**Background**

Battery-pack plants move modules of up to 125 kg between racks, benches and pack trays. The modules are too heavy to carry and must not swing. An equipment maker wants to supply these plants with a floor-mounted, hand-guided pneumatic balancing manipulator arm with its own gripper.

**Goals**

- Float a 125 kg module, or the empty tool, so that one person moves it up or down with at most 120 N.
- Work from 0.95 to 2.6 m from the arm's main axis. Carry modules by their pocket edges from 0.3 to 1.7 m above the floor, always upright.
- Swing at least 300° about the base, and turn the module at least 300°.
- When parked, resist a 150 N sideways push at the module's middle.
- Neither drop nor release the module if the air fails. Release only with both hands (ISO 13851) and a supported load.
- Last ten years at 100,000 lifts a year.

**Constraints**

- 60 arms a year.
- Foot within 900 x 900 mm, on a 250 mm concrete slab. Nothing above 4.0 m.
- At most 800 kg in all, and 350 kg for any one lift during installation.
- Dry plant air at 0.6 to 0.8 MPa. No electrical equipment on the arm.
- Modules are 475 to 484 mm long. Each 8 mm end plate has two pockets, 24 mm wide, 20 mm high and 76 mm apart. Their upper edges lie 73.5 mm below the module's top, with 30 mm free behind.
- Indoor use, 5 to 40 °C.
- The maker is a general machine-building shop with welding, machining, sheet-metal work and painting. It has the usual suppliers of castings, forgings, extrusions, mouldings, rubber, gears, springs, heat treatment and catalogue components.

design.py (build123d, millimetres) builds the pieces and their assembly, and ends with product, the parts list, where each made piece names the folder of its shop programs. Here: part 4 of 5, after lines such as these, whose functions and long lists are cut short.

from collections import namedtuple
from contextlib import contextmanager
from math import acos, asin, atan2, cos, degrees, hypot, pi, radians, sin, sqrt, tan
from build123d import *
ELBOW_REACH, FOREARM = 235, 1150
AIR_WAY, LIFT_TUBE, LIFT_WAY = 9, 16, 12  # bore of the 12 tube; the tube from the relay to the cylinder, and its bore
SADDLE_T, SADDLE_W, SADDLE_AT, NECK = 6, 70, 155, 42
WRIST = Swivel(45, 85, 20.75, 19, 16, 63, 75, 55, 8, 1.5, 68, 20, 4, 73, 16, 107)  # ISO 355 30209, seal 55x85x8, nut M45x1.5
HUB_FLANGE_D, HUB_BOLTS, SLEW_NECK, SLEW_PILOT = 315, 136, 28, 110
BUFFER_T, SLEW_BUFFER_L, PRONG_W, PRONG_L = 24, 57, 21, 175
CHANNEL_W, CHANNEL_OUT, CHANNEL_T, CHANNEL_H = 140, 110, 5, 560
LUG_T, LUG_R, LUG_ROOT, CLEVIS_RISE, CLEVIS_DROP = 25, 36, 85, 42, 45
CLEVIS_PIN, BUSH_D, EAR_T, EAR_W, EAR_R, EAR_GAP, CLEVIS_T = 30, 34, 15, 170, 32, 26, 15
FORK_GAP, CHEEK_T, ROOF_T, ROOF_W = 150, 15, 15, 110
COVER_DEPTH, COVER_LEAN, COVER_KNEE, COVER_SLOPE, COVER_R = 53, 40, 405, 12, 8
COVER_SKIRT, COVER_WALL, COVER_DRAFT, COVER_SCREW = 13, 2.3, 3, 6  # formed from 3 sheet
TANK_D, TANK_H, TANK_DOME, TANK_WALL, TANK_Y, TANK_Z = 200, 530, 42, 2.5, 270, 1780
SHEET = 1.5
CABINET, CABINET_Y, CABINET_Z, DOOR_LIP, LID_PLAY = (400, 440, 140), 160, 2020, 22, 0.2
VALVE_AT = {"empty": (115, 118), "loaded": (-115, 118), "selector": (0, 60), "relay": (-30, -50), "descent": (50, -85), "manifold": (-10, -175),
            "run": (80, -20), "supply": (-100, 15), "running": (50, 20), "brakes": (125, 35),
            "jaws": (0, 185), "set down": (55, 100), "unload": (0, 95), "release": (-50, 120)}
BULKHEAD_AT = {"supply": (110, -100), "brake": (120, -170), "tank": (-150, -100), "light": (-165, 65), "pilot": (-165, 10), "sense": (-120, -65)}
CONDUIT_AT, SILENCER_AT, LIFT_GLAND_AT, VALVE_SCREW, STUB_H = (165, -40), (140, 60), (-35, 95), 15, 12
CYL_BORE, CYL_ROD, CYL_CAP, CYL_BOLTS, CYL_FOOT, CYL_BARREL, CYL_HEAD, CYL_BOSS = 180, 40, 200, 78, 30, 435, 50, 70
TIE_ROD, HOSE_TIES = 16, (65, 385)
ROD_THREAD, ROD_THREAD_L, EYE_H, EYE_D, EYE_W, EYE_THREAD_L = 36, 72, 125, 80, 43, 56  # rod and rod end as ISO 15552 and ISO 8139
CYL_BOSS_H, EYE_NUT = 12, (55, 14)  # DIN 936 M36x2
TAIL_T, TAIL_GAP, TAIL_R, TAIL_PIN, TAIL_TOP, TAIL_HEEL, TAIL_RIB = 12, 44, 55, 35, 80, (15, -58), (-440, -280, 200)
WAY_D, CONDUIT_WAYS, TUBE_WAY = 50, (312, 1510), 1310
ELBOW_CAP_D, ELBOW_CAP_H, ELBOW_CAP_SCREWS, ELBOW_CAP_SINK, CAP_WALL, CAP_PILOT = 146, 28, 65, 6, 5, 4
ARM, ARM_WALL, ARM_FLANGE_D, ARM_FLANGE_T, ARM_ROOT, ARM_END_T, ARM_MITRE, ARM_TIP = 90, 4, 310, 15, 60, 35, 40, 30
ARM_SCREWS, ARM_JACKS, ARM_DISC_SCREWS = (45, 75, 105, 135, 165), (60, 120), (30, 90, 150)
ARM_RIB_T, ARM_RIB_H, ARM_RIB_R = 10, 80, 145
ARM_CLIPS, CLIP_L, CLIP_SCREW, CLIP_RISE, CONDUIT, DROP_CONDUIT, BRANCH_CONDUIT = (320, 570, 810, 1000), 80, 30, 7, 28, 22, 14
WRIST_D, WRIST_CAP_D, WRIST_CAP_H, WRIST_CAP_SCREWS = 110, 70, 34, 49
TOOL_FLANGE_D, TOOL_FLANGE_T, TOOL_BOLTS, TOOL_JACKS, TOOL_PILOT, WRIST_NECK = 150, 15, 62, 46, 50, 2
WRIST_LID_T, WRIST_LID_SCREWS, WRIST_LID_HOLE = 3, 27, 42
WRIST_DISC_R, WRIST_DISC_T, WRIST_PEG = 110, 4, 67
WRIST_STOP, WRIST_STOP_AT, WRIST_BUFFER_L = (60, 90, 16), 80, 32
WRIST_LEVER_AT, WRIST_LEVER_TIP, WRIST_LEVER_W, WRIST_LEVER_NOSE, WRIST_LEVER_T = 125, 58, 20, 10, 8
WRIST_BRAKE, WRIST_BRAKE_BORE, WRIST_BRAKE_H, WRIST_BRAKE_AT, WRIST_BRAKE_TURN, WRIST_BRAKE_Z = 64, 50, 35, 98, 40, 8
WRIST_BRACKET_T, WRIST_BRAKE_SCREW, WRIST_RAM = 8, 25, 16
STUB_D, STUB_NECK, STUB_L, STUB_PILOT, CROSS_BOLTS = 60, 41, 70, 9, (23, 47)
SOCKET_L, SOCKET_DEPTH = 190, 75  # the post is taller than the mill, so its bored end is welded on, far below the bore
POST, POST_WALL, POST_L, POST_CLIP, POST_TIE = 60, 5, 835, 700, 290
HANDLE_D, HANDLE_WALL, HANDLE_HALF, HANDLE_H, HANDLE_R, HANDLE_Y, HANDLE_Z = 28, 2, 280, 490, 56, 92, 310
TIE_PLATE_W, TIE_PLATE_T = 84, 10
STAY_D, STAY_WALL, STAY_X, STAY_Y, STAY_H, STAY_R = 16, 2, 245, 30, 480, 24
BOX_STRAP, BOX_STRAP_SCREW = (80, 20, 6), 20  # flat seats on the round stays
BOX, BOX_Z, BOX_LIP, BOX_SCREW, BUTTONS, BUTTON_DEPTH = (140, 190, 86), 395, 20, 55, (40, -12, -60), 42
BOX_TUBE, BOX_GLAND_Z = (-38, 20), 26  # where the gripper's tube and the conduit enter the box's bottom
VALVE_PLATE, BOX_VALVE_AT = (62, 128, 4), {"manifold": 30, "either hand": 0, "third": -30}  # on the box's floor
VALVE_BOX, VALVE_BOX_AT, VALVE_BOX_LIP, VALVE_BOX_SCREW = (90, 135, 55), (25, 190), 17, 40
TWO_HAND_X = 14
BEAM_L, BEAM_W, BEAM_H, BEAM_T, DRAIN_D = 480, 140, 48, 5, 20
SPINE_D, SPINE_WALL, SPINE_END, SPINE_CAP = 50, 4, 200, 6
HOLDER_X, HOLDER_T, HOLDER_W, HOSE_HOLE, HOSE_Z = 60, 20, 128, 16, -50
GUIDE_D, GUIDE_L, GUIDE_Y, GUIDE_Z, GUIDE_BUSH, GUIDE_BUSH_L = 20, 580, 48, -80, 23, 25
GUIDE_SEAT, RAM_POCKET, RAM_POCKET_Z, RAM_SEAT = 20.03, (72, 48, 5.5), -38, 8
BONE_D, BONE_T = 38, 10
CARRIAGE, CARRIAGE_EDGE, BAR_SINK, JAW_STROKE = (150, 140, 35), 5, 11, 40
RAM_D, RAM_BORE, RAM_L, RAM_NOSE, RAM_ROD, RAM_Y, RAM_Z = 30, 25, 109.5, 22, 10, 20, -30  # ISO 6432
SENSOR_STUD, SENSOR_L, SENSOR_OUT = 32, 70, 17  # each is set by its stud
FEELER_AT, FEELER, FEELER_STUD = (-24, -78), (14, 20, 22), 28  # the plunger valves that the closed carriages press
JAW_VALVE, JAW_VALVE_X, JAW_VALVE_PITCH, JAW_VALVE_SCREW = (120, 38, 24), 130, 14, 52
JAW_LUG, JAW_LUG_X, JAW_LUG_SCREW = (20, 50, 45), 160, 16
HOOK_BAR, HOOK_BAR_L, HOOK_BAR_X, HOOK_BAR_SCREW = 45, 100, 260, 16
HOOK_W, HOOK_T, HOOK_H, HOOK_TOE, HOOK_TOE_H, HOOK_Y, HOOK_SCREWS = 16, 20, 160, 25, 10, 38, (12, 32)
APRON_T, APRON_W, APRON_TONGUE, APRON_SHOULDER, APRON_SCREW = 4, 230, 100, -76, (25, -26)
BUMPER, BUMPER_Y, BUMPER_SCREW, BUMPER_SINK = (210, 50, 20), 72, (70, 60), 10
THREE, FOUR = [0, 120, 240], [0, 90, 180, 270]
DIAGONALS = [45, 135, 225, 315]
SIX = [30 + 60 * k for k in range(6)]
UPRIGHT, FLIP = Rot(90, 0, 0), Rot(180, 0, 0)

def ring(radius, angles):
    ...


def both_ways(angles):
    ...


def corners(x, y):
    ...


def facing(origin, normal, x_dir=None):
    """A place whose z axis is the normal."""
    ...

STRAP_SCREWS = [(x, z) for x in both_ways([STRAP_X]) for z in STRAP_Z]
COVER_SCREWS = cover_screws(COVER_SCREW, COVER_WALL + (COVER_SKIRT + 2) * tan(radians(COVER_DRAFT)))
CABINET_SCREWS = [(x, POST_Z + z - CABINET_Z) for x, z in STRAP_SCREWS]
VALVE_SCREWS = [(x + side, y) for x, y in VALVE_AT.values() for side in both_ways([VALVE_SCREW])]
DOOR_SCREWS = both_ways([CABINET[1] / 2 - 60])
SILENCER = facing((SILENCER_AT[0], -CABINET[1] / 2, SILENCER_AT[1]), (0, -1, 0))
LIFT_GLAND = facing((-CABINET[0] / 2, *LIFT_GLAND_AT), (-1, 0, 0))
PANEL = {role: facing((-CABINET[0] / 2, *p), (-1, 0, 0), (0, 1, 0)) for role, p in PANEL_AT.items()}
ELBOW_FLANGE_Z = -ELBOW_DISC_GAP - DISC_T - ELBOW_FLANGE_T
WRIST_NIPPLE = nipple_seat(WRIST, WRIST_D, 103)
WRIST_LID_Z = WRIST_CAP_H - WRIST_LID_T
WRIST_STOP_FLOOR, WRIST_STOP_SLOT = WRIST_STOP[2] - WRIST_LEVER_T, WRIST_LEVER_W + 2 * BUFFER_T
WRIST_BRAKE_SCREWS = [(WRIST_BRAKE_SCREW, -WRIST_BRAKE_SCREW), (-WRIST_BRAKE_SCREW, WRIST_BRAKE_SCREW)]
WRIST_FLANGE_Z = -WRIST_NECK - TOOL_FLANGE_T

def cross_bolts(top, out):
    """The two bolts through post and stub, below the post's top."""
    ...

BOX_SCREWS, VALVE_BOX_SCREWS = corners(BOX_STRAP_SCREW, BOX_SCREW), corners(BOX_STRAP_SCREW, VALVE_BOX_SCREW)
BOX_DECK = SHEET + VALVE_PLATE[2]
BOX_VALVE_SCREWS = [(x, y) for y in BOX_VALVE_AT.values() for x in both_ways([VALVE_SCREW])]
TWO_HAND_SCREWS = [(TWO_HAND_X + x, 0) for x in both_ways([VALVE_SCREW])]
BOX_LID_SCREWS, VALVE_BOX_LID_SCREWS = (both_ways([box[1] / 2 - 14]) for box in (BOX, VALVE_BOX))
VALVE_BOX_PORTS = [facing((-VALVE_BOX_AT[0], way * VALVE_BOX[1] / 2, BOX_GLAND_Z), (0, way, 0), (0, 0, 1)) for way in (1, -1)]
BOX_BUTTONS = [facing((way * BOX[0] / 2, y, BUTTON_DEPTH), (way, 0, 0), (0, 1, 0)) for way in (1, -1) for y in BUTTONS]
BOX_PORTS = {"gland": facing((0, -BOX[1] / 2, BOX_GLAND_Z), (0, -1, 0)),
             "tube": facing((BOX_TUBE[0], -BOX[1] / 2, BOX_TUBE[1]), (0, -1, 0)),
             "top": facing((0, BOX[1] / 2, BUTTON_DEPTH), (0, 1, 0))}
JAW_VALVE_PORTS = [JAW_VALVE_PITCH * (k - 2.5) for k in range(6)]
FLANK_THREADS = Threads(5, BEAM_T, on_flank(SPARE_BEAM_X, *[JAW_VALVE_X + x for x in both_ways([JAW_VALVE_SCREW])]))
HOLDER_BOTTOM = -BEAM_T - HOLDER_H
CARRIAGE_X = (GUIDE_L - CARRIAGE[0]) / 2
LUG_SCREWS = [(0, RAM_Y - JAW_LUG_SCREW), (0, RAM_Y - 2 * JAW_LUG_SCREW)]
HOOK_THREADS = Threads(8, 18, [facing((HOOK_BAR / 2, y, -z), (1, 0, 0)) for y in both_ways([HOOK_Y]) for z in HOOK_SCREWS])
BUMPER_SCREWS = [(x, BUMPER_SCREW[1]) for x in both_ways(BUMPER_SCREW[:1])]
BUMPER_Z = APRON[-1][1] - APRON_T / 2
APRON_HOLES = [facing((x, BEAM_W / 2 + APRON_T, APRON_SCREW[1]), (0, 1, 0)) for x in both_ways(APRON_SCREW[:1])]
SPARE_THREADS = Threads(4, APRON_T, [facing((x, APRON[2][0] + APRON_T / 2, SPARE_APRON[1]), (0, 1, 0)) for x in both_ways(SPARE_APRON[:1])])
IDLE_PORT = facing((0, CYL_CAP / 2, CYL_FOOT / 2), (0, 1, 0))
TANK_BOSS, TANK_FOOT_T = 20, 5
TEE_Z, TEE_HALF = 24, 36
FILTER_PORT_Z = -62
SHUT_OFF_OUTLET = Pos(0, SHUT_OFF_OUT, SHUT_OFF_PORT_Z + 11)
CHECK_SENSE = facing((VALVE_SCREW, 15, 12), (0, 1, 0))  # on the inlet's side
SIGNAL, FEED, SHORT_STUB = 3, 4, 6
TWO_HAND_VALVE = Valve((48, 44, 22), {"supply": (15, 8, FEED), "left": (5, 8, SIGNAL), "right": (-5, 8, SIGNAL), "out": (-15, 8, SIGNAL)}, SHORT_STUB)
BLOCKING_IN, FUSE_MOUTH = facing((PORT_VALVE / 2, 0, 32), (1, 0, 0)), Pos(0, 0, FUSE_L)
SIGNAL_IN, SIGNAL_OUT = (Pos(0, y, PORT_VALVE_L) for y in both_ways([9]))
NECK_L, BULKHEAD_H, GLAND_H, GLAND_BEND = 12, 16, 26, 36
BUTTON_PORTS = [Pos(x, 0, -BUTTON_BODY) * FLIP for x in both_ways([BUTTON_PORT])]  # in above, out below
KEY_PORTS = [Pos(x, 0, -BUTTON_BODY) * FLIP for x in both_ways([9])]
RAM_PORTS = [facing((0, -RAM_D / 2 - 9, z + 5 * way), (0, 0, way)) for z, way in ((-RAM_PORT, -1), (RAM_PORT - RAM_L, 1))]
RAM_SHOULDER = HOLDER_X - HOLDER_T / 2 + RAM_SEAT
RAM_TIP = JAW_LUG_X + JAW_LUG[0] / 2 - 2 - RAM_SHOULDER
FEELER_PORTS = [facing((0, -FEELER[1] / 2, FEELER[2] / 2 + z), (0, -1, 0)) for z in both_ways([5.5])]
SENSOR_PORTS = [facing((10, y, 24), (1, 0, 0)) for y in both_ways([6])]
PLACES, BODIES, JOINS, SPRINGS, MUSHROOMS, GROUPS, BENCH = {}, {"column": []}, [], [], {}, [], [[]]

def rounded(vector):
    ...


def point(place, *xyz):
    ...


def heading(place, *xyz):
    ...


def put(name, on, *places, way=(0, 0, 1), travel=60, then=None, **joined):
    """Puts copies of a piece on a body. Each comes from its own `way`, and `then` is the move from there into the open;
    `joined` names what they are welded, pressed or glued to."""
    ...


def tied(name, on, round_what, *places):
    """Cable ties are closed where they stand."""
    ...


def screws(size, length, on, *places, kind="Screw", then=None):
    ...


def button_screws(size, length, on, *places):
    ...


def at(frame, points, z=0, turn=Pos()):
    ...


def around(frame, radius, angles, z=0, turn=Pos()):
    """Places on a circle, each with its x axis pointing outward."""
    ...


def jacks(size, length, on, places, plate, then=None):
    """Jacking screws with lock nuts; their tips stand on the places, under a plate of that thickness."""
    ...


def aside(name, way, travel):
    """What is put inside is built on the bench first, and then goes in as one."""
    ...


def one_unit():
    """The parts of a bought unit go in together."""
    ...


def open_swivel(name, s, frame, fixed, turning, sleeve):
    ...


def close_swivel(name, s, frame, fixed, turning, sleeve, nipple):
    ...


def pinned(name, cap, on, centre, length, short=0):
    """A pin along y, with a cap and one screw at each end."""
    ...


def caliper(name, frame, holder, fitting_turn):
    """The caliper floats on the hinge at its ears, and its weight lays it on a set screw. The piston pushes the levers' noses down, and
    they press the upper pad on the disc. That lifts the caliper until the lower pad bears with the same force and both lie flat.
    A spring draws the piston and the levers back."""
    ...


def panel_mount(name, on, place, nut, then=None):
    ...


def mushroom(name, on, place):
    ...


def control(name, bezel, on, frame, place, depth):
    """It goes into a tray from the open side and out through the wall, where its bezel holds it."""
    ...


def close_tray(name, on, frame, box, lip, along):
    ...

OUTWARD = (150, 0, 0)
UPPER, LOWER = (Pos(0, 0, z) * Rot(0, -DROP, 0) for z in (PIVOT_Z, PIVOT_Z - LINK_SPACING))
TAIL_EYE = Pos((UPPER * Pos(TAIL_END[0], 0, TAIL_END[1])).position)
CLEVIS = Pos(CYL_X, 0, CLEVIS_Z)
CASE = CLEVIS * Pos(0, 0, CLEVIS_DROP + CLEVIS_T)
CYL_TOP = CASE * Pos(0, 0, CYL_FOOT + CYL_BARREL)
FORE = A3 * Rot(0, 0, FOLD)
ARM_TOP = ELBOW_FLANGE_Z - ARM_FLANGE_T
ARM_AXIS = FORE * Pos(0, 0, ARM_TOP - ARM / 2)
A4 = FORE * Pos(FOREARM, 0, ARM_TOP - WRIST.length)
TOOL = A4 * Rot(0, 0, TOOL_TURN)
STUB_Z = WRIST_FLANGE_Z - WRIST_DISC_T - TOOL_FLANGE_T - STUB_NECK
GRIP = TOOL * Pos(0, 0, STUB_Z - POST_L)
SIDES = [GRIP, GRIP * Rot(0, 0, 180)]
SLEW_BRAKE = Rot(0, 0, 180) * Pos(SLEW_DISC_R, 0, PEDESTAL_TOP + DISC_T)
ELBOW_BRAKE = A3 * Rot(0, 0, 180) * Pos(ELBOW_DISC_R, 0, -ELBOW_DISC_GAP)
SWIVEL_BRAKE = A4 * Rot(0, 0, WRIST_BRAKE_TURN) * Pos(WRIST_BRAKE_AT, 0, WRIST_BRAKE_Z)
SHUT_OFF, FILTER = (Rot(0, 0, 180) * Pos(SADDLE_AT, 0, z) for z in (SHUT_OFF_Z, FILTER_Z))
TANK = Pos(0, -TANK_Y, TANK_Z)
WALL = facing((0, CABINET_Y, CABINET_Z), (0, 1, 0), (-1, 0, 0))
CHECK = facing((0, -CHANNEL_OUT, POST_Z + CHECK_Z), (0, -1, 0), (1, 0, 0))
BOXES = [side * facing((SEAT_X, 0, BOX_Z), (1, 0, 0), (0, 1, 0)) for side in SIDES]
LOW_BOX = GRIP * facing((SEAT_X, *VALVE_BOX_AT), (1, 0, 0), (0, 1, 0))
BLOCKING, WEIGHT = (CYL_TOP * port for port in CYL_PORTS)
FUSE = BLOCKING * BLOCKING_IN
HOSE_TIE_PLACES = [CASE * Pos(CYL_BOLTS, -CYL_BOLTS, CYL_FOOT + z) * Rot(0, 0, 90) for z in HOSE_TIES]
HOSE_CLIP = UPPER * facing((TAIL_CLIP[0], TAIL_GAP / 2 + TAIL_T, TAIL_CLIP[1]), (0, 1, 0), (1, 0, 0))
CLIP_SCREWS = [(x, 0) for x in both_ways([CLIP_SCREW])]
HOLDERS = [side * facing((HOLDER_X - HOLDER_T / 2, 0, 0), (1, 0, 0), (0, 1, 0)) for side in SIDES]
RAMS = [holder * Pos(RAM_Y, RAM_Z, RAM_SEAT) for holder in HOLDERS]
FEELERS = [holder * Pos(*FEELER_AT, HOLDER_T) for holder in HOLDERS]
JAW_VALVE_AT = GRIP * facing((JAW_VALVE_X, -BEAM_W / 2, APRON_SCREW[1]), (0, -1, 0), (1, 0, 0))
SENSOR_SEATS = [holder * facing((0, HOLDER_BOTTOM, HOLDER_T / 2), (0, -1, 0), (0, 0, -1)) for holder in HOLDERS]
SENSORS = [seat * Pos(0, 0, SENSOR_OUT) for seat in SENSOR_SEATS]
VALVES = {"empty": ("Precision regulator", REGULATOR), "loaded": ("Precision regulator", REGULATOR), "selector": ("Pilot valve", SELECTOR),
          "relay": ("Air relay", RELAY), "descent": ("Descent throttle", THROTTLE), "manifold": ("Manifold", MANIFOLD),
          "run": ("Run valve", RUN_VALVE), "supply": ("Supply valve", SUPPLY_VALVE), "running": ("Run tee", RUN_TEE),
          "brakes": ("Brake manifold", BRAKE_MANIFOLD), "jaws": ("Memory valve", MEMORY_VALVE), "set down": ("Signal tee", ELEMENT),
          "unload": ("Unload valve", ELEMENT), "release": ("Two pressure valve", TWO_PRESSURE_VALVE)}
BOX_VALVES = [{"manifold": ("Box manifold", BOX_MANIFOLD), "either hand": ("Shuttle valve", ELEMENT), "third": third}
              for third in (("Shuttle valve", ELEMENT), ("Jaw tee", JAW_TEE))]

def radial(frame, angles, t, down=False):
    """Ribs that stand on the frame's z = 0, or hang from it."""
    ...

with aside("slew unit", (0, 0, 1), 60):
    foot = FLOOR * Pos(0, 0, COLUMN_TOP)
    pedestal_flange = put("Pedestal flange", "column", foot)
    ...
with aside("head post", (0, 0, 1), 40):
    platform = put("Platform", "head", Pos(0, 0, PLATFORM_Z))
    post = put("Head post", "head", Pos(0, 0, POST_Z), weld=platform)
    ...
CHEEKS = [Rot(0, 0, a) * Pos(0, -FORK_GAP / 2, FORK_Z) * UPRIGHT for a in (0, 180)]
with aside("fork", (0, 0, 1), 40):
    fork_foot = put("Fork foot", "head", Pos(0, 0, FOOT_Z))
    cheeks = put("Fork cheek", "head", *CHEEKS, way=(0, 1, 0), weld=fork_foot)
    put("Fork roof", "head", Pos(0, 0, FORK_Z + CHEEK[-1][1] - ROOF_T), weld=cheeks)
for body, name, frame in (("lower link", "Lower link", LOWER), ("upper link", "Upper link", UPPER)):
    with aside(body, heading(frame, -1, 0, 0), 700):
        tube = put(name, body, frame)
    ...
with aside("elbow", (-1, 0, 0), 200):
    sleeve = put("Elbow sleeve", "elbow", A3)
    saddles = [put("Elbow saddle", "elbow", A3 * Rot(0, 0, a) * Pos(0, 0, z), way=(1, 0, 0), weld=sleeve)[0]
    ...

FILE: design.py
# ---------------------------------------------------------------- lift cylinder
with aside("lift cylinder", (1, 0, 0), 200):
    clevis = put("Clevis plate", "cylinder", CLEVIS * Pos(0, 0, CLEVIS_DROP))
    put("Clevis ear", "cylinder", *[CLEVIS * Pos(0, y, 0) * UPRIGHT for y in (EAR_GAP / 2 + EAR_T, -EAR_GAP / 2)], way=(0, -1, 0), weld=clevis)
    with one_unit():
        put("Cylinder foot", "cylinder", CASE)
        barrel = put("Cylinder barrel", "cylinder", CASE * Pos(0, 0, CYL_FOOT))
        put("Cylinder head", "cylinder", CYL_TOP)
        put("Cylinder rod", "piston rod", CASE)
    screws(16, 35, "cylinder", *at(CLEVIS, corners(CYL_BOLTS, CYL_BOLTS), CLEVIS_DROP, FLIP))
    put("Blocking valve", "cylinder", BLOCKING, travel=15)
    put("Flow fuse", "cylinder", FUSE, travel=15)
    put("Weight valve", "cylinder", WEIGHT, travel=15)
    put("Idle silencer", "cylinder", CASE * IDLE_PORT, travel=15)
    put("Eye nut", "piston rod", TAIL_EYE * Pos(0, 0, -EYE_H - EYE_NUT[1]), travel=ROD_THREAD_L)
    put("Rod eye", "piston rod", TAIL_EYE * Pos(0, 0, -EYE_H))
tied("Hose tie", "cylinder", barrel, *HOSE_TIE_PLACES)
pinned("Clevis pin", "Pin cap", "cylinder", CLEVIS, EAR_GAP + 2 * EAR_T)
pinned("Tail pin", "Tail cap", "upper link", TAIL_EYE, TAIL_GAP + 2 * TAIL_T)
for cheek in CHEEKS:
    cover = cheek * Pos(0, 0, CHEEK_T - COVER_SKIRT)
    put("Fork cover", "head", cover, travel=COVER_DEPTH)
    button_screws(5, 10, "head", *[cover * p for p in COVER_SCREWS])

# ---------------------------------------------------------------- air supply and valve cabinet
slew_port = caliper("slew brake", SLEW_BRAKE, "head", -90)
put("Check valve", "head", CHECK)
screws(5, 30, "head", *at(CHECK, [(x, 0) for x in both_ways([VALVE_SCREW])], 25))
TEE = TANK * Pos(0, 0, TANK_H + TANK_BOSS)
with aside("reservoir", (0, -1, 0), 100):
    put("Reservoir", "head", TANK)
    put("Tank tee", "head", TEE, travel=20)
    put("Drain valve", "head", TANK * Pos(0, 0, -TANK_BOSS) * FLIP, travel=20)
for x, z in STRAP_SCREWS:
    screws(8, 20, "head", channels[0] * Pos(x, z, -TANK_FOOT_T) * FLIP, kind="Hexagon bolt", then=(3 * x, 0, 0))
with one_unit():
    put("Filter regulator", "head", FILTER, way=(0, 0, -1), travel=70)
    put("Filter knob", "head", FILTER * Pos(0, 0, 20), way=(0, 0, -1))
put("Panel nut", "head", FILTER * Pos(0, 0, SADDLE_T))
put("Cabinet spacer", "head", *at(WALL, CABINET_SCREWS, CHANNEL_OUT - CABINET_Y))
with aside("cabinet", (0, 1, 0), 100):
    put("Cabinet", "head", WALL)
    for role, (name, _) in VALVES.items():
        put(name, "head", WALL * Pos(*VALVE_AT[role], SHEET), travel=CABINET[2])
    button_screws(5, 10, "head", *at(WALL, VALVE_SCREWS, 0, FLIP))
    for place in at(WALL, BULKHEAD_AT.values(), 0, FLIP):
        panel_mount("Bulkhead union", "head", place, "Small gland nut")
    panel_mount("Conduit elbow", "head", WALL * Pos(*CONDUIT_AT) * FLIP, "Large gland nut")
    panel_mount("Conduit gland", "head", WALL * LIFT_GLAND, "Large gland nut")
    panel_mount("Silencer", "head", WALL * SILENCER, "Small gland nut")
    control("Key valve", "Button bezel", "head", WALL, PANEL["key"], CABINET[2])
    mushroom("cabinet stop", "head", WALL * PANEL["stop"])
    control("Stop valve", None, "head", WALL, PANEL["stop"], CABINET[2])
screws(8, 65, "head", *at(WALL, CABINET_SCREWS, SHEET))
close_tray("Cabinet door", "head", WALL, CABINET, DOOR_LIP, DOOR_SCREWS)

# ---------------------------------------------------------------- forearm and tool swivel
ARM_CLIP_PLACES = [ARM_AXIS * facing((x, -ARM / 2, 0), (0, -1, 0), (1, 0, 0)) for x in ARM_CLIPS]
with aside("forearm", (0, 0, -1), 60):
    tube = put("Forearm tube", "forearm", ARM_AXIS)
    put("Forearm end", "forearm", ARM_AXIS * Pos(-ARM_ROOT, ARM / 2, 0) * UPRIGHT, way=(-1, 0, 0), weld=tube)
    arm_flange = put("Forearm flange", "forearm", FORE * Pos(0, 0, ARM_TOP), weld=tube)
    put("Forearm rib", "forearm", *radial(FORE * Pos(0, 0, ARM_TOP), (90, 270), ARM_RIB_T, True), way=(1, 0, 0), weld=tube + arm_flange)
    saddle = put("Forearm saddle", "forearm", ARM_AXIS * Pos(FOREARM, 0), way=(1, 0, 0), weld=tube)
    housing = put("Swivel housing", "forearm", A4, way=(1, 0, 0), weld=saddle)
    back = A4 * Rot(0, 0, 180) * Pos(0, 0, WRIST.length - ARM) * FLIP
    channel, lever = put("Swivel stop", "forearm", back, weld=tube), back * Pos(0, 0, WRIST_STOP_FLOOR)
    put("Swivel bracket", "forearm", SWIVEL_BRAKE * Pos(-WRIST_BRAKE_AT, 0, WRIST_BRAKE_H), way=(1, 0, 0), weld=housing)
    put("Swivel buffer", "forearm", *at(lever, [(WRIST_STOP_AT + WRIST_BUFFER_L, y) for y in both_ways([(WRIST_LEVER_W + BUFFER_T) / 2])]),
        travel=20, glue=channel)
    put("Swivel lever", "forearm", lever, travel=20)
    put("Swivel lever screw", "forearm", lever * Pos(WRIST_LEVER_AT, 0), travel=20)
    with one_unit():
        put("Swivel brake", "forearm", SWIVEL_BRAKE, way=(0, 0, -1))
        put("Swivel brake ram", "swivel brake piston", SWIVEL_BRAKE, way=(0, 0, -1))
    screws(5, 16, "forearm", *at(SWIVEL_BRAKE, WRIST_BRAKE_SCREWS, WRIST_BRAKE_H + WRIST_BRACKET_T))
    open_swivel("Swivel", WRIST, A4, "forearm", "tool", housing)
    with aside("swivel spindle", (0, 0, -1), 130):
        put("Swivel spindle", "tool", TOOL)
        swivel_peg = screws(8, 12, "tool", TOOL * Pos(WRIST_PEG, 0, -WRIST_NECK))  # its head is the stop peg
    close_swivel("Swivel", WRIST, A4, "forearm", "tool", housing, WRIST_NIPPLE)
    put("Swivel cap", "forearm", A4 * Pos(0, 0, WRIST.length), travel=20)
    screws(4, 10, "forearm", *at(A4, ring(WRIST_CAP_SCREWS, DIAGONALS), WRIST.length + CAP_WALL - 1))
    put("Swivel lid", "forearm", A4 * Pos(0, 0, WRIST.length + WRIST_LID_Z), travel=10)
    button_screws(4, 8, "forearm", *at(A4, ring(WRIST_LID_SCREWS, FOUR), WRIST.length + WRIST_CAP_H))
    put("Arm clip", "forearm", *ARM_CLIP_PLACES)
    button_screws(4, 8, "forearm", *[p for clip in ARM_CLIP_PLACES for p in at(clip, CLIP_SCREWS, 4)])
screws(12, 30, "forearm", *at(FORE, ring(HUB_BOLTS, both_ways(ARM_SCREWS)), ARM_TOP, FLIP))
jacks(12, 40, "forearm", around(FORE, HUB_BOLTS, both_ways(ARM_JACKS), ELBOW_FLANGE_Z, FLIP), ARM_FLANGE_T)
elbow_port = caliper("elbow brake", ELBOW_BRAKE, "elbow", 0)
TOOL_FACE = TOOL * Pos(0, 0, WRIST_FLANGE_Z - WRIST_DISC_T)
put("Swivel disc", "tool", TOOL_FACE, way=(0, 0, -1))
with aside("post stub", (0, 0, -1), 30):
    tool_flange = put("Tool flange", "tool", TOOL_FACE * Pos(0, 0, -TOOL_FLANGE_T))
    put("Post stub", "tool", TOOL * Pos(0, 0, STUB_Z), way=(0, 0, -1), weld=tool_flange)
screws(10, 30, "tool", *at(TOOL_FACE, ring(TOOL_BOLTS, SIX), -TOOL_FLANGE_T, FLIP))
jacks(8, 30, "tool", around(TOOL_FACE, TOOL_JACKS, THREE, 0, FLIP), TOOL_FLANGE_T)

# ---------------------------------------------------------------- post, handles and gripper
POST_CLIP_PLACE = GRIP * facing((-POST / 2, 0, POST_CLIP), (-1, 0, 0), (0, 0, 1))
JAWS, STOPS = ("right jaw", "left jaw"), ("left stop", "right stop")
CONTROLS = {"stop": ("Stop valve", None), "front hand": ("Button valve", "Button bezel"), "load shown": ("Air indicator", "Indicator ring"),
            "grip": ("Button valve", "Button bezel"), "run shown": ("Air indicator", "Indicator ring"), "back hand": ("Button valve", "Button bezel")}

with aside("tool", (0, 0, -1), STUB_L + 20):
    beam = put("Gripper beam", "tool", GRIP * FLIP)
    post = put("Drop post", "tool", GRIP, weld=beam)
    put("Post socket", "tool", GRIP * Pos(0, 0, POST_L - SOCKET_L), weld=post)
    for side in SIDES:
        spine = side * facing((POST / 2, 0, SPINE_D / 2), (1, 0, 0))
        tube = put("Spine tube", "tool", spine, travel=SPINE_END + 20, weld=post + beam)
        put("Spine cap", "tool", spine * Pos(0, 0, SPINE_END - SPINE_CAP - POST / 2), weld=tube)
    for side, box in zip(SIDES, BOXES):
        plates = put("Handle plate", "tool", *[side * Pos(0, 0, HANDLE_Z + z - TIE_PLATE_T / 2) for z in both_ways([HANDLE_H / 2])],
                     way=(0, 1, 0), weld=post)
        loop = side * Pos(0, HANDLE_Y, HANDLE_Z)
        first = put("Handle bow", "tool", loop * UPRIGHT, way=(0, 0, -1), weld=plates)
        second = put("Handle bow", "tool", loop * Rot(0, 0, 180) * UPRIGHT, weld=plates + first)
        stay = side * facing((-STAY_X, HANDLE_Y - HANDLE_D / 2, HANDLE_Z), (-1, 0, 0), (0, -1, 0))
        seats = [(box, BOX_SCREW)] + [(LOW_BOX, VALVE_BOX_SCREW)] * (side is GRIP)
        with aside(f"stay {len(GROUPS)}", heading(stay, 1, 0, 0), 30):
            tube = put("Handle stay", "tool", stay, weld=second)
            put("Box strap", "tool", *[seat * Pos(0, y, -BOX_STRAP[2]) for seat, pitch in seats for y in (pitch, -pitch)], weld=tube)
    put("Post clip", "tool", POST_CLIP_PLACE)
    button_screws(4, 8, "tool", *at(POST_CLIP_PLACE, CLIP_SCREWS, 4))
    tied("Post tie", "tool", post, GRIP * Pos(0, 0, POST_TIE))
    for box, valves, (top, bottom), stop in zip(BOXES, BOX_VALVES, (("Branch gland", "Small plug"), ("Small plug", "Bulkhead union")), STOPS):
        with aside(f"{stop} box", heading(box, -1, 0, 0), 260):
            put("Button box", "tool", box)
            with aside(f"{stop} valves", heading(box, 0, 0, 1), BOX[2]):
                put("Valve plate", "tool", box * Pos(0, 0, BOX_DECK) * FLIP)
                for role, (name, _) in valves.items():
                    put(name, "tool", box * Pos(0, BOX_VALVE_AT[role], BOX_DECK))
                screws(5, 10, "tool", *at(box, BOX_VALVE_SCREWS, SHEET, FLIP), kind="Countersunk screw")
        put("Button screw M5x12", "tool", *at(box, BOX_SCREWS, BOX_DECK), travel=BOX[2] + 10, then=OUTWARD)
        for name, place, nut in (("Conduit gland", "gland", "Large gland nut"), (top, "top", "Small gland nut"),
                                 (bottom, "tube", "Small gland nut")):
            panel_mount(name, "tool", box * BOX_PORTS[place], nut, then=heading((BOX_PORTS[place] * FLIP).inverse(), 0, 0, BOX[2] + 10))
        mushroom(stop, "tool", box * BOX_BUTTONS[0])
        for place, (inside, outside) in zip(BOX_BUTTONS, CONTROLS.values()):
            control(inside, outside, "tool", box, place, BOX[2] - 15)
        close_tray("Box lid", "tool", box, BOX, BOX_LIP, BOX_LID_SCREWS)
    with aside("valve box", heading(LOW_BOX, 0, 0, 1), 50):
        put("Valve box", "tool", LOW_BOX)
        put("Two hand valve", "tool", LOW_BOX * Pos(TWO_HAND_X, 0, SHEET), travel=VALVE_BOX[2])
        button_screws(5, 10, "tool", *at(LOW_BOX, TWO_HAND_SCREWS, 0, FLIP))
        for name, place in zip(("Branch gland", "Bulkhead union"), VALVE_BOX_PORTS):
            panel_mount(name, "tool", LOW_BOX * place, "Small gland nut", then=heading((place * FLIP).inverse(), 0, 0, VALVE_BOX[2]))
    put("Button screw M5x8", "tool", *at(LOW_BOX, VALVE_BOX_SCREWS, SHEET), travel=VALVE_BOX[2] + 10)
    close_tray("Valve box lid", "tool", LOW_BOX, VALVE_BOX, VALVE_BOX_LIP, VALVE_BOX_LID_SCREWS)
    with aside("gripper", (0, 0, -1), 80):
        put("Guide rod", "tool", *[GRIP * facing((-GUIDE_L / 2, y, GUIDE_Z), (1, 0, 0)) for y in both_ways([GUIDE_Y])])
        for jaw, holder, ram, sensor, seat, feeler in zip(JAWS, HOLDERS, RAMS, SENSORS, SENSOR_SEATS, FEELERS):
            with aside(f"{jaw} holder", heading(holder, 0, 0, 1), GUIDE_L / 2 + RAM_L):
                put("Rod holder", "tool", holder)
                with one_unit():
                    put("Jaw cylinder", "tool", ram, way=(0, 0, -1), travel=RAM_TIP + 10)
                    put("Jaw ram", jaw, ram, way=(0, 0, -1))
                put("Nose nut", "tool", ram * Pos(0, 0, HOLDER_T - RAM_SEAT), travel=RAM_TIP)
                put("Jaw sensor", "tool", feeler, travel=FEELER_STUD + 2)
                put("Thin nut M8", "tool", feeler * Pos(0, 0, -HOLDER_T) * FLIP, travel=10)
                with aside(f"{jaw} sensor", (0, 0, -1), SENSOR_STUD):
                    put("Part sensor", "tool", sensor)
                    put("Thin nut M12", "tool", seat, way=(0, 0, -1), travel=SENSOR_STUD)
            screws(6, 8, "tool", *[holder * facing((x, GUIDE_Z - GUIDE_D / 2 - 8, HOLDER_T / 2), (0, -1, 0)) for x in both_ways([GUIDE_Y])],
                   kind="Set screw")
        hooks = []
        for jaw, side, ram in zip(JAWS, SIDES, RAMS):
            deck, bar = side * Pos(JAW_LUG_X, 0, GUIDE_Z + CARRIAGE[2] / 2), side * Pos(HOOK_BAR_X, 0, GUIDE_Z - CARRIAGE[2] / 2)
            put("Rod nut", jaw, ram * Pos(0, 0, JAW_LUG_X - JAW_LUG[0] / 2 - RAM_ROD / 2 - RAM_SHOULDER), travel=40)
            put("Jaw lug", jaw, deck, way=(1, 0, 0), travel=30)
            with aside(f"{jaw} carriage", heading(side, 1, 0, 0), CARRIAGE[0] + 20):
                carriage = put("Carriage", jaw, side * Pos(CARRIAGE_X, 0, GUIDE_Z))
                put("Guide bush", jaw, *[side * facing((CARRIAGE_X + way * (CARRIAGE[0] / 2 - GUIDE_BUSH_L), y, GUIDE_Z), (way, 0, 0))
                                         for way in (1, -1) for y in both_ways([GUIDE_Y])], travel=GUIDE_BUSH_L + 5, press=carriage)
                put("Hook bar", jaw, bar, way=(0, 0, -1))
                screws(10, 40, jaw, *at(bar, [(0, y) for y in both_ways([HOOK_BAR_SCREW])], CARRIAGE[2] - BAR_SINK))
                hooks += put("Hook", jaw, *[bar * Pos(HOOK_BAR / 2, y + HOOK_T / 2, 0) * UPRIGHT for y in both_ways([HOOK_Y])], way=(1, 0, 0))
                screws(8, 30, jaw, *[bar * hole * Pos(0, 0, HOOK_W) for hole in HOOK_THREADS.places])
            screws(6, 55, jaw, *at(deck, LUG_SCREWS, JAW_LUG[2]))
            end = side * facing((GUIDE_L / 2, 0, GUIDE_Z), (1, 0, 0), (0, 1, 0))
            put("Rod plate", "tool", end)
            button_screws(6, 20, "tool", *at(end, [(x, 0) for x in both_ways([GUIDE_Y])], BONE_T))
    screws(8, 20, "tool", *at(GRIP, corners(HOLDER_X, GUIDE_Y)))
    put("Jaw valve", "tool", JAW_VALVE_AT, travel=30)
    screws(5, 30, "tool", *at(JAW_VALVE_AT, [(x, 0) for x in both_ways([JAW_VALVE_SCREW])], JAW_VALVE[2]))
    button_screws(5, 8, "tool", GRIP * FLIP * FLANK_THREADS.places[0])
    for side in SIDES:
        with aside(f"pad {len(GROUPS)}", heading(side, 0, 1, 0), 80):
            put("Pad bracket", "tool", side)
            put("Bumper pad", "tool", side * Pos(0, 0, BUMPER_Z - BUMPER[2]), way=(0, 0, -1))
            screws(5, 20, "tool", *at(side, BUMPER_SCREWS, BUMPER_Z - BUMPER[2] + BUMPER_SINK, FLIP))
            put("Nut M5", "tool", *at(side, BUMPER_SCREWS, BUMPER_Z + APRON_T), travel=20)
            button_screws(4, 8, "tool", *[side * hole for hole in SPARE_THREADS.places])
        button_screws(5, 10, "tool", *[side * hole for hole in APRON_HOLES])
screws(10, 75, "tool", *[GRIP * p for p in cross_bolts(POST_L, POST / 2)])
put("Nut M10", "tool", *[GRIP * p * Pos(0, 0, -POST) * FLIP for p in cross_bolts(POST_L, POST / 2)], travel=20)


# ================================================================ hoses and conduit
WORLD = Pos()


def via(body, frame, xyz, way=None):
    return [body, point(frame, *xyz), way and heading(frame, *way)]


def leaves(body, port, height=STUB_H):
    return via(body, port, (0, 0, height), (0, 0, 1))


def enters(body, port, height=STUB_H):
    return via(body, port, (0, 0, height), (0, 0, -1))


def out_through(body, gland, height=BULKHEAD_H):
    return leaves(body, gland, -NECK_L), leaves(body, gland, height)


def in_through(body, gland, height=BULKHEAD_H):
    return enters(body, gland, height), enters(body, gland, -NECK_L)


def hose(d, finish, *stops):
    """Where a stop gives no direction, the hose runs as a circle through it and its neighbours would."""
    for before, stop, after in zip(stops, stops[1:], stops[2:]):
        a, b = Vector(stop[1]) - Vector(before[1]), Vector(after[1]) - Vector(stop[1])
        stop[2] = stop[2] or rounded((a * b.dot(b) + b * a.dot(a)).normalized())
    return {"d": d, "finish": finish, "through": [[body, p, rounded(Vector(way).normalized())] for body, p, way in stops]}


def arch(d, body, frame, start, end, top=0):
    """A tube from one fitting to another, both facing the frame's +z."""
    a, b = Vector(start), Vector(end)
    run = Vector(b.X - a.X, b.Y - a.Y, 0)
    r = min(run.length / 2, 3.5 * d + 6)
    top, way = max(top, a.Z + r, b.Z + r), run.normalized()
    crown = [Vector(a.X, a.Y, top) + way * r] + [Vector(b.X, b.Y, top) - way * r] * (run.length > 2 * r + 1)
    rise = [via(body, frame, (a.X, a.Y, top - r), (0, 0, 1))] * (top - r > a.Z + 1)
    fall = [via(body, frame, (b.X, b.Y, top - r), (0, 0, -1))] * (top - r > b.Z + 1)
    return hose(d, BLUE_TUBE if d < 12 else BLACK_TUBE, via(body, frame, tuple(a), (0, 0, 1)), *rise,
                *[via(body, frame, tuple(p), tuple(way)) for p in crown], *fall, via(body, frame, tuple(b), (0, 0, -1)))


def run_of(d, body, frame, start, *bends, end):
    """A thin tube from `start` to `end`, each (point, direction), round the corners `bends`."""
    points, stops = [Vector(p) for p in (start[0], *bends, end[0])], [start]
    for k, (before, corner, after) in enumerate(zip(points, points[1:], points[2:])):
        a, b = corner - before, after - corner
        room = min(a.length * (0.5 if k else 0.8), b.length * (0.5 if k < len(bends) - 1 else 0.8)) - 0.3
        cut = min(room, max(4 * d * tan(radians(a.get_angle(b)) / 2), 2 * d))
        stops += [(corner - a.normalized() * cut, a), (corner + b.normalized() * cut, b)]
    return hose(d, BLUE_TUBE, *[via(body, frame, tuple(p), tuple(way)) for p, way in (*stops, end)])


def mouth(frame, place, height, way=1):
    """A fitting's open end and the direction out of it (1) or into it (-1), as seen in the frame."""
    local = frame.inverse() * place
    return Vector(point(local, 0, 0, height)), Vector(heading(local, 0, 0, way))


def port(role, name):
    (x, y), valve = VALVE_AT[role], VALVES[role][1]
    return x + valve.ports[name][0], y + valve.ports[name][1], SHEET + valve.size[2] + valve.stub


def inner(place, aside=(0, 0)):
    return place[0] + aside[0], place[1] + aside[1], NECK_L


BLACK_TUBE, BLUE_TUBE, CLEAR_TUBE, CONDUIT_BLACK = "black plastic", "#2a62b8 plastic", "#d9dde0 plastic", "#1d1f24 plastic"
UNION = {role: WALL * Pos(*p) * FLIP for role, p in BULKHEAD_AT.items()}
ARM_RUN, POST_RUN = -ARM / 2 - CLIP_RISE - CONDUIT / 2, -POST / 2 - CLIP_RISE - DROP_CONDUIT / 2


GLAND_CORES, BRANCH_CORES = ring(7, range(0, 360, 36)), [(0, 0), *ring(4.5, range(0, 360, 52))]
LOW_CORES = dict(zip(("supply", "left", "right", "out", "load"), ring(4, range(0, 360, 72))))
BOX_LANE = 56  # tubes cross a button box at this height over its floor


def box_tubes(box, valves, left):
    """Each control is passed through, in above and out below. The conduit's cores end at the glands."""
    tubes, down, up = [], (0, -1, 0), (0, 1, 0)
    neck, main, branch = BOX[1] / 2 - NECK_L, iter(GLAND_CORES), iter(BRANCH_CORES)

    def bottom(core=None):
        x, z = LOW_CORES[core] if core else next(main)
        return Vector(x, -neck, BOX_GLAND_Z + z), down

    def top():
        x, z = next(branch)
        return Vector(x, neck, BUTTON_DEPTH + z), up

    def gripper(k):
        x, z = ring(3, THREE)[k]
        return Vector(BOX_TUBE[0] + x, -neck, BOX_TUBE[1] + z), down

    def button(name, side, way=1):
        place = BOX_BUTTONS[list(CONTROLS).index(name)] * Pos(0, 0, -SHEET) * BUTTON_PORTS[side == "out"]
        return mouth(WORLD, place, SHORT_STUB, way)

    def lay(d, start, *bends, end):
        tubes.append(run_of(d, "tool", box, start, *bends, end=end))

    def valve_to(role, name, end):
        """Up from a valve on the floor, and on to a control or a gland."""
        valve = valves[role][1]
        (x, _, d), (p, way) = valve.ports[name], end
        start = Vector(x, BOX_VALVE_AT[role], BOX_DECK + valve.size[2] + valve.stub)
        if way == up:
            bends = [(x, start.Y, p.Z), (p.X, neck - 16, p.Z)]
        elif way == down:
            bends = [(x, start.Y, BOX_LANE), (p.X / 2, -neck + 26, BOX_LANE), (p.X, -neck + 22, p.Z)]
            if start.Y <= -neck + 60 and abs(p.X) >= BOX_TUBE[1]:  # from the lowest valve to the gripper's tube
                bends = [(x, start.Y, BUTTON_DEPTH + 4), (p.X / 2.5, -neck + 32, BUTTON_DEPTH - 4),
                         (p.X / 2, -neck + 22, p.Z), (p.X, -neck + 12, p.Z)]
        else:
            bends = [(x, start.Y, BOX_LANE + 8), (p.X / 4, p.Y, BOX_LANE + 8), (p.X / 4, p.Y, p.Z)]
            if abs(p.Y - start.Y) < 24:
                bends = [(x, start.Y, p.Z - 8), (p.X / 4, p.Y, p.Z)]
        lay(d, (start, (0, 0, 1)), *bends, end=end)

    def control_to(name, side, end):
        start, (p, way) = button(name, side), end
        run = [(p.X, start[0].Y, p.Z)]
        if way == down:
            run = [(start[0].X / 3, start[0].Y, BUTTON_DEPTH), (p.X, -neck + 20, p.Z)] if start[0].Y > -40 else run
        elif way != up:
            run = [(start[0].X / 2.5, y, BUTTON_DEPTH) for y in (start[0].Y, p.Y)]
        lay(SIGNAL, start, *run, end=end)

    # in both boxes: control air -> grip button and both release buttons -> shuttle valve; mushroom -> run indicator
    for name, side in (("front", "right"), ("back", "left")):
        valve_to("manifold", name, button(f"{name} hand", "in", -1))
        valve_to("either hand", side, button(f"{name} hand", "out", -1))
    valve_to("manifold", "grip", button("grip", "in", -1))
    control_to("stop", "out", button("run shown", "in", -1))
    if left:  # the branch conduit comes in at the top; the bottom gland leads to the valve box
        for name, side in (("stop", "in"), ("run shown", "out"), ("load shown", "in")):
            control_to(name, side, top())
        control_to("load shown", "out", bottom("load"))
        valve_to("manifold", "in", top())
        valve_to("manifold", "on", bottom("supply"))
        valve_to("either hand", "middle", bottom("left"))
        valve_to("third", "left", button("grip", "out", -1))  # this shuttle valve joins the two grip buttons
        for name in ("right", "middle"):
            valve_to("third", name, top())
        for core in ("right", "out"):  # straight through: the right box's release buttons down, set down up
            start, end = top()[0], bottom(core)
            lay(SIGNAL, (start, down), (start.X, -30, start.Z + 6), (end[0].X, -60, end[0].Z), end=end)
    else:  # the main conduit comes in at the bottom, and beside it the gripper's tube
        for name, side in (("stop", "in"), ("run shown", "out"), ("grip", "out"), ("load shown", "in"), ("load shown", "out")):
            control_to(name, side, bottom())
        for role, name in (("manifold", "in"), ("manifold", "on"), ("either hand", "middle"), ("third", "right")):
            valve_to(role, name, bottom())
        for k, name in enumerate(("left", "middle")):  # close, and the feed of the load signal
            valve_to("third", name, gripper(k))
        start, end = bottom()[0], gripper(2)  # open
        lay(FEED, (start, up), (start.X, -neck + 20, start.Z), (end[0].X, -neck + 20, end[0].Z), end=end)
    return tubes


def low_box_tubes():
    """From the two-hand valve up into the left button box; the load signal only passes."""
    valve, neck, up = TWO_HAND_VALVE, VALVE_BOX[1] / 2 - NECK_L, (0, 1, 0)
    for name, (x, z) in LOW_CORES.items():
        end = mouth(LOW_BOX, BOXES[0] * Pos(x, NECK_L - BOX[1] / 2, BOX_GLAND_Z + z), 0)[0]
        if name in valve.ports:
            x, y, d = valve.ports[name]
            start, crown = Vector(TWO_HAND_X + x, y, SHEET + valve.size[2] + valve.stub), VALVE_BOX[2] - 6
            yield run_of(d, "tool", LOW_BOX, (start, (0, 0, 1)), (start.X, y, crown), (end.X, neck - 24, end.Z), end=(end, up))
        else:
            yield run_of(SIGNAL, "tool", LOW_BOX, (Vector(-VALVE_BOX_AT[0], -neck, BOX_GLAND_Z), up), end=(end, up))


def gripper_tubes():
    """Three cores come in on the right: close and open to the jaw valve, and the load signal's feed. That passes both jaw sensors and
    both part sensors, and goes up on the left."""
    inward, split_at, sleeve_end = (-1, 0, 0), HOLDER_X - HOLDER_T, BEAM_L / 2 - 12
    right, left = SIDES
    from_box = [*out_through("tool", BOXES[1] * BOX_PORTS["tube"]), via("tool", right, (216, 38, 120), (0, 0, -1)), via("tool", right, (262, 38, 50))]
    from_low_box = [*out_through("tool", LOW_BOX * VALVE_BOX_PORTS[1]), via("tool", left, (246, 26, 48))]
    for side, top, on in ((right, from_box, []), (left, from_low_box, [split_at])):
        yield hose(12, BLACK_TUBE, *top, via("tool", side, (277, 46, -2)),
                   *[via("tool", side, (x, GUIDE_Y, HOSE_Z), inward) for x in (sleeve_end, *on)])
    lanes = [(y - GUIDE_Y, HOSE_Z + z) for y, z in ring(4.5, (0, 60, 240, 300))]

    def lay(d, start, *bends, end):
        return run_of(d, "tool", right, start, *bends, end=end)

    # four of the jaw valve's tubes go through the right holder's near hole, two to each cylinder
    fittings = [mouth(right, JAW_VALVE_AT * Pos(x, 0) * FLIP, BEAM_T + SHORT_STUB) for x in JAW_VALVE_PORTS]
    right_front, right_rear, left_front, left_rear = (mouth(right, ram * place, STUB_H, -1) for ram in RAMS for place in RAM_PORTS)
    low, high = HOSE_Z - 17, left_front[0].Z
    ways = [([(4, *lanes[0]), (4, -RAM_Y, high)], left_rear), ([(8, *lanes[2]), (-2, -32, low), (-2, 6, low), (-8, RAM_Y, high)], right_rear),
            ([(-4, *lanes[1]), (-12, -RAM_Y, high)], left_front), ([(22, *lanes[3]), (10, -30, low), (6, 0, low), (6, RAM_Y, high)], right_front)]
    for start, lane, (bends, end) in zip(fittings, lanes, ways):
        yield lay(FEED, start, (start[0].X, -GUIDE_Y + 8, start[0].Z), (start[0].X - 12, *lane), *bends, end=end)
    for start, x, z in zip(fittings[4:], (196, 206), both_ways([2])):
        turn = start[0] + Vector(0, 20, 0)
        yield lay(FEED, start, turn, (x, turn.Y, HOSE_Z + 10 + z), (x, GUIDE_Y, HOSE_Z + z), end=((sleeve_end, GUIDE_Y, HOSE_Z + z), (1, 0, 0)))
    (right_out, right_in), (left_in, left_out) = ([feeler * place for place in FEELER_PORTS] for feeler in FEELERS)
    y, under = -FEELER_AT[0], HOLDER_BOTTOM - 14
    start = mouth(right, right_in, SHORT_STUB)
    yield lay(SIGNAL, start, (start[0].X, -y, under - 8), (34, -y, under - 8), (22, 28, low), (22, GUIDE_Y, HOSE_Z),
              end=((sleeve_end, GUIDE_Y + 3, HOSE_Z), (1, 0, 0)))
    start, end = mouth(right, right_out, SHORT_STUB), mouth(right, left_in, SHORT_STUB, -1)
    yield lay(SIGNAL, start, (start[0].X, -y, under), (30, -y, under), (-30, y, under), (end[0].X, y, under), end=end)
    start, end = mouth(right, left_out, SHORT_STUB), mouth(right, SENSORS[1] * SENSOR_PORTS[0], SHORT_STUB, -1)
    yield lay(SIGNAL, start, (start[0].X, y, end[0].Z), (-22, y, end[0].Z), (-22, end[0].Y, end[0].Z), end=end)
    yield lay(SIGNAL, mouth(right, SENSORS[1] * SENSOR_PORTS[1], SHORT_STUB), end=mouth(right, SENSORS[0] * SENSOR_PORTS[0], SHORT_STUB, -1))
    start = mouth(right, SENSORS[0] * SENSOR_PORTS[1], SHORT_STUB)
    yield lay(SIGNAL, start, (-10, start[0].Y, start[0].Z), (-10, -28, low - 6), (-10, -GUIDE_Y, HOSE_Z), end=((-split_at, -GUIDE_Y, HOSE_Z), inward))


def cabinet_tubes():
    """Tubes between fittings on the back wall stand in arches; those of the two controls on the side run level, and turn down."""
    cores = {name: inner(CONDUIT_AT, p) for name, p in (
        ("elbow", (-4.5, 6)), ("swivel", (4.5, 6)), ("load", (-9, -1)), ("set down", (-4.5, -1)), ("open", (0, -1)), ("close", (4.5, -1)),
        ("grip", (9, -1)), ("run", (-4.5, -6)), ("control", (0, -6)), ("supply", (4.5, -6)))}
    wall = {name: inner(p) for name, p in BULKHEAD_AT.items()}
    for d, a, b, top in (
            # supply and balance
            (12, wall["supply"], port("manifold", "supply"), 0), (12, wall["tank"], port("manifold", "tank"), 0),
            (12, port("manifold", "relay"), port("relay", "in"), 130), (12, port("relay", "exhaust"), port("descent", "in"), 0),
            (6, port("manifold", "loaded"), port("loaded", "left"), 0), (6, port("loaded", "right"), port("selector", "loaded"), 0),
            (6, port("manifold", "empty"), port("empty", "right"), 120), (6, port("empty", "left"), port("selector", "empty"), 0),
            (6, port("selector", "out"), port("relay", "pilot"), 0),
            # run and brakes
            (SIGNAL, port("manifold", "tool"), cores["supply"], 120), (6, wall["sense"], port("supply", "sense"), 0),
            (SIGNAL, port("supply", "out"), port("run", "pilot"), 80), (6, port("manifold", "run"), port("run", "in"), 100),
            (6, port("run", "running"), port("running", "right"), 0), (6, port("running", "left"), wall["pilot"], 90),
            (FEED, port("running", "middle"), cores["control"], 80), (8, port("brakes", "slew"), wall["brake"], 100),
            (8, port("brakes", "elbow"), cores["elbow"], 0), (8, port("brakes", "swivel"), cores["swivel"], 0),
            # load, set down and jaws
            (SIGNAL, cores["load"], port("unload", "left"), 110), (SIGNAL, port("unload", "middle"), port("selector", "pilot"), 0),
            (SIGNAL, cores["set down"], port("set down", "right"), 100), (SIGNAL, port("set down", "left"), port("unload", "right"), 0),
            (SIGNAL, port("set down", "middle"), port("release", "right"), 50), (6, wall["light"], port("release", "left"), 90),
            (SIGNAL, port("release", "middle"), port("jaws", "release"), 0), (SIGNAL, cores["grip"], port("jaws", "grip"), 130),
            (6, port("manifold", "jaws"), port("jaws", "in"), 133), (FEED, port("jaws", "close"), cores["close"], 125),
            (FEED, port("jaws", "open"), cores["open"], 115)):
        yield arch(d, "head", WALL, a, b, top)
    yield hose(12, BLACK_TUBE, via("head", WALL, port("descent", "out"), (0, 0, 1)), via("head", WALL, (60, -122, 108)),
               via("head", WALL, (120, -150, 85)), enters("head", WALL * SILENCER * FLIP, NECK_L))
    stop_in, stop_out = (mouth(WORLD, PANEL["stop"] * Pos(0, 0, -SHEET) * place, SHORT_STUB) for place in BUTTON_PORTS)
    key_in, key_out = (mouth(WORLD, PANEL["key"] * Pos(0, 0, -SHEET) * place, STUB_H) for place in KEY_PORTS)
    for d, start, end, turn, top in ((SIGNAL, stop_out, cores["run"], -40, 70), (SIGNAL, stop_in, port("supply", "in"), -135, 80),
                                     (8, key_in, port("run", "stopped"), 0, 95), (8, key_out, port("brakes", "in"), -40, 130)):
        yield run_of(d, "head", WALL, start, (turn, start[0].Y, start[0].Z), (*end[:2], top), end=(end, (0, 0, -1)))

def hoses():
    head = lambda *xyz, way=None: via("head", WORLD, xyz, way)
    link = lambda *xyz, way=None: via("lower link", LOWER, xyz, way)
    arm = lambda *xyz, way=None: via("forearm", ARM_AXIS, xyz, way)
    tool = lambda *xyz, way=None: via("tool", GRIP, xyz, way)
    free = lambda body, *xyz, way=None: via(body, WORLD, xyz, way)
    tail = lambda x, out, way=None: via("upper link", HOSE_CLIP, (x, 0, CLIP_RISE + 6 + out), way)
    tie = lambda place: via("cylinder", place, (-TIE_ROD / 2 - 6, 0, 0), (0, 0, 1))
    return [
        # supply: up the column and the cylinder, through the clip on the tail, and down to the check valve and the filter
        hose(12, CLEAR_TUBE, leaves("column", SHUT_OFF * SHUT_OFF_OUTLET), free("column", -152, 38, 390),
             free("column", -132, -20, 490), free("column", -82, -92, 580), free("column", 16, -140, 665),
             free("column", 122, -168, 830), free("column", 70, -158, 1040), free("column", -5, -178, 1220),
             free("column", 0, -200, 1360), head(75, -235, 1470), head(215, -215, 1590), head(345, -160, 1690),
             free("cylinder", 412, -111, 1770), *map(tie, HOSE_TIE_PLACES), free("cylinder", 420, -109, 2205, way=(-0.3, -0.1, 1)),
             head(392, -80, 2410), head(432, -5, 2600),
             head(466, 52, 2740), head(440, 72, 2830), tail(120, 18, (-1, 0, 0)), tail(20, 0, (-1, 0, 0)), tail(-14, 0, (-1, 0, 0)),
             head(178, 62, 2750), head(160, 66, 2660), head(178, 55, 2400), head(205, -30, 2230), head(165, -120, 2050),
             head(90, -125, 1940, way=(-1, 0, 0)), enters("head", CHECK * facing((25, 0, 15), (1, 0, 0)))),
        hose(12, BLACK_TUBE, leaves("head", CHECK * facing((-25, 0, 15), (-1, 0, 0))), head(-85, -125, 1962),
             head(-128, -108, 2005), enters("head", FILTER * facing((0, 52, FILTER_PORT_Z), (0, 1, 0)))),
        hose(12, BLACK_TUBE, leaves("head", FILTER * Pos(0, -58, FILTER_PORT_Z - 13) * FLIP),
             head(-133, 82, 1930), *in_through("head", UNION["supply"])),
        # reservoir, lift cylinder and slew brake
        hose(12, BLACK_TUBE, leaves("head", TEE * facing((0, TEE_HALF, TEE_Z), (0, 1, 0))), head(45, -172, 2350), head(140, -150, 2280),
             head(172, -60, 2080), head(155, 50, 1935), *in_through("head", UNION["tank"])),
        hose(6, BLUE_TUBE, leaves("head", CHECK * CHECK_SENSE), head(45, -122, 2005), head(108, -85, 2005), head(135, 0, 1985),
             head(126, 70, 1962), *in_through("head", UNION["sense"])),
        hose(LIFT_TUBE, BLACK_TUBE, via("head", WALL, port("relay", "out"), (0, 0, 1)), via("head", WALL, (-105, LIFT_GLAND_AT[0], 123), (-1, 0, 0)),
             *out_through("head", WALL * LIFT_GLAND, GLAND_H), head(290, 222, 2000), head(312, 150, 2065), enters("cylinder", FUSE * FUSE_MOUTH)),
        hose(6, BLUE_TUBE, *out_through("head", UNION["pilot"]), head(195, 118, 2030, way=(1, 0, 0)), head(262, 175, 2080),
             free("cylinder", 296, 215, 2195), enters("cylinder", BLOCKING * SIGNAL_IN)),
        arch(6, "cylinder", BLOCKING, point(SIGNAL_OUT, 0, 0, STUB_H), point(BLOCKING.inverse() * WEIGHT * SIGNAL_IN, 0, 0, STUB_H)),
        hose(6, BLUE_TUBE, *out_through("head", UNION["light"]), head(195, 122, 2090, way=(1, 0, 0)), head(240, 190, 2130),
             free("cylinder", 372, 235, 2180), enters("cylinder", WEIGHT * SIGNAL_OUT)),
        hose(8, BLACK_TUBE, *out_through("head", UNION["brake"]), head(-150, 92, 1820), head(-210, 70, 1750),
             enters("slew brake caliper", slew_port)),
        *cabinet_tubes(),
        # conduit with ten cores (supply, run, control, grip, close, open, load, set down, two brakes): through the lower link,
        # under the elbow, along the forearm
        hose(CONDUIT, CONDUIT_BLACK, via("head", WALL * Pos(*CONDUIT_AT) * FLIP, (0, 34, GLAND_BEND), (0, 1, 0)), head(-166, 112, 1855),
             head(-172, 5, 1745), head(-168, -103, 1855), head(-160, -108, 2010), head(-165, -72, 2135),
             link(-288, 0, -89, way=(-1, 0, 1.73)), link(-322, 0, -30, way=(-1, 0, 1.73)), link(-400, 0, 15, way=(-1, 0, 0)),
             link(-1423, 0, 15, way=(-1, 0, 0)), link(-1503, 0, -34, way=(-0.45, 0, -0.89)), link(-1529, 0, -84, way=(-0.45, 0, -0.89)),
             free("elbow", -1318, -32, 1565), free("elbow", -1282, -58, 1482), free("elbow", -1212, -90, 1330), free("elbow", -1270, -90, 1230),
             free("elbow", -1391, -72, 1196), free("forearm", -1497, -50, 1262), free("forearm", -1480, -32, 1400),
             arm(285, ARM_RUN, 0, way=(1, 0, 0)), arm(ARM_CLIPS[-1] + 50, ARM_RUN, 0, way=(1, 0, 0))),
        # the two brake cores leave it inside the lower link and at the last clip
        hose(8, BLACK_TUBE, link(-1270, 0, 34, way=(-1, 0, 0)), link(-TUBE_WAY, 0, 47.5, way=(-1, 0, 0.65)), link(-1400, 0, 76),
             free("elbow", -1430, 15, 1826), free("elbow", -1600, 25, 1844), free("elbow", -1750, 22, 1858), free("elbow", -1885, 8, 1832),
             free("elbow", -1930, 0, 1792), enters("elbow brake caliper", elbow_port)),
        hose(8, BLACK_TUBE, arm(ARM_CLIPS[-1] + 50, ARM_RUN, 10, way=(1, 0, 0.3)), arm(1125, -76, 42), arm(1205, -58, 52), arm(1228, 22, 52),
             enters("forearm", SWIVEL_BRAKE * Pos(0, 0, WRIST_BRAKE_H), 20)),
        # round the swivel and down the post to the right box; a branch takes eight cores to the left one
        hose(DROP_CONDUIT, CONDUIT_BLACK, arm(ARM_CLIPS[-1] + 50, ARM_RUN, 0, way=(1, 0, 0)), arm(1150, -92, 0), arm(1255, -92, -2),
             arm(1306, 5, -15), arm(1266, 112, -55), tool(25, 135, 860), tool(-40, 75, 795),
             tool(POST_RUN, 0, POST_CLIP + 15, way=(0, 0, -1)), tool(POST_RUN, 0, POST_CLIP - 30, way=(0, 0, -1)),
             tool(-57, 0, HANDLE_Z + HANDLE_H / 2, way=(0, 0, -1)), tool(POST_RUN + CLIP_RISE, 0, POST_TIE + 40, way=(0, 0, -1)),
             tool(POST_RUN + CLIP_RISE, 0, POST_TIE - 10, way=(0, 0, -1)), tool(-32, -46, 178), tool(78, -55, 145),
             tool(180, -18, 185), *in_through("tool", BOXES[1] * BOX_PORTS["gland"], GLAND_H)),
        hose(BRANCH_CONDUIT, CONDUIT_BLACK, tool(POST_RUN - 8, 0, POST_CLIP - 30, way=(-0.5, 0, -1)), tool(-127, 0, 600),
             tool(-180, 0, 555), *in_through("tool", BOXES[0] * BOX_PORTS["top"])),
        # buttons, two-hand valve and jaws
        *box_tubes(BOXES[0], BOX_VALVES[0], True), *box_tubes(BOXES[1], BOX_VALVES[1], False), *low_box_tubes(), *gripper_tubes(),
    ]


# ================================================================ pieces
YELLOW, ZINC, BLACK, GREY = "#dfc20c paint", "zinc steel", "blackened steel", "aluminium"
S235, S355, DC01, C45, CRMO, ALU = "mild steel S235", "structural steel S355", "steel DC01", "steel C45", "alloy steel 42CrMo4", "aluminium 6061-T6"
IRON = "ductile iron"
MADE = {
    (S235, YELLOW): "Base plate, Column tube, Column flange, Gusset, Flange rib, Valve bracket, Valve angle, Pedestal flange, Pedestal rib, "
                    "Slew brake block, Platform, Head post, Post flange, Post channel, Cylinder lug, Fork foot, Fork cheek, "
                    "Fork roof, Clevis plate, Clevis ear, Pin cap, Cabinet spacer, Tail block, Elbow saddle, Elbow front, Elbow cheek, "
                    "Elbow brake block, Elbow bridge, Elbow striker, Elbow cap, Forearm end, Forearm flange, Forearm rib, Swivel stop, "
                    "Swivel bracket, Swivel cap, Swivel lid, Tool flange, Gripper beam, Spine tube, Spine cap, Handle plate, "
                    "Handle bow, Handle stay, Box strap, Rod plate, Pad bracket",
    (S355, YELLOW): "Pedestal sleeve, Upper link, Lower link, Link hub, Tail plate, Elbow sleeve, Forearm tube, Forearm saddle, "
                    "Swivel housing, Post stub, Post socket, Drop post, Slew spindle, Slew flange, Brake bracket, Elbow spindle, Elbow flange",
    (CRMO, YELLOW): "Swivel spindle",
    (CRMO, BLACK): "Link pin, Tail pin, Clevis pin, Nose pin",
    (DC01, YELLOW): "Cabinet, Cabinet door, Button box, Box lid, Valve box, Valve box lid",
    (S355, ZINC): "Slew disc, Swivel disc, Stop block, Stop lever, Swivel lever, Elbow dog, Brake lever",
    (S235, ZINC): "Elbow disc, Tail cap, Hub spacer, Brake shoe, Brake piston, Jaw lug, Valve plate",
    (S235, BLACK): "Hook bar",
    (C45, BLACK): "Hook",
    (IRON, "#8d928c paint"): "Brake body",
    (ALU, GREY): "Brake barrel, Brake cap, Rod holder, Carriage",
    ("hardened shaft steel", "chrome"): "Guide rod",
    ("spring steel", "steel"): "Brake spring",
    ("ABS", YELLOW): "Fork cover",
    ("TPU", "#1f5f9c plastic"): "Bumper pad",
    ("TPU", "black plastic"): "Slew buffer, Elbow buffer, Swivel buffer",
}
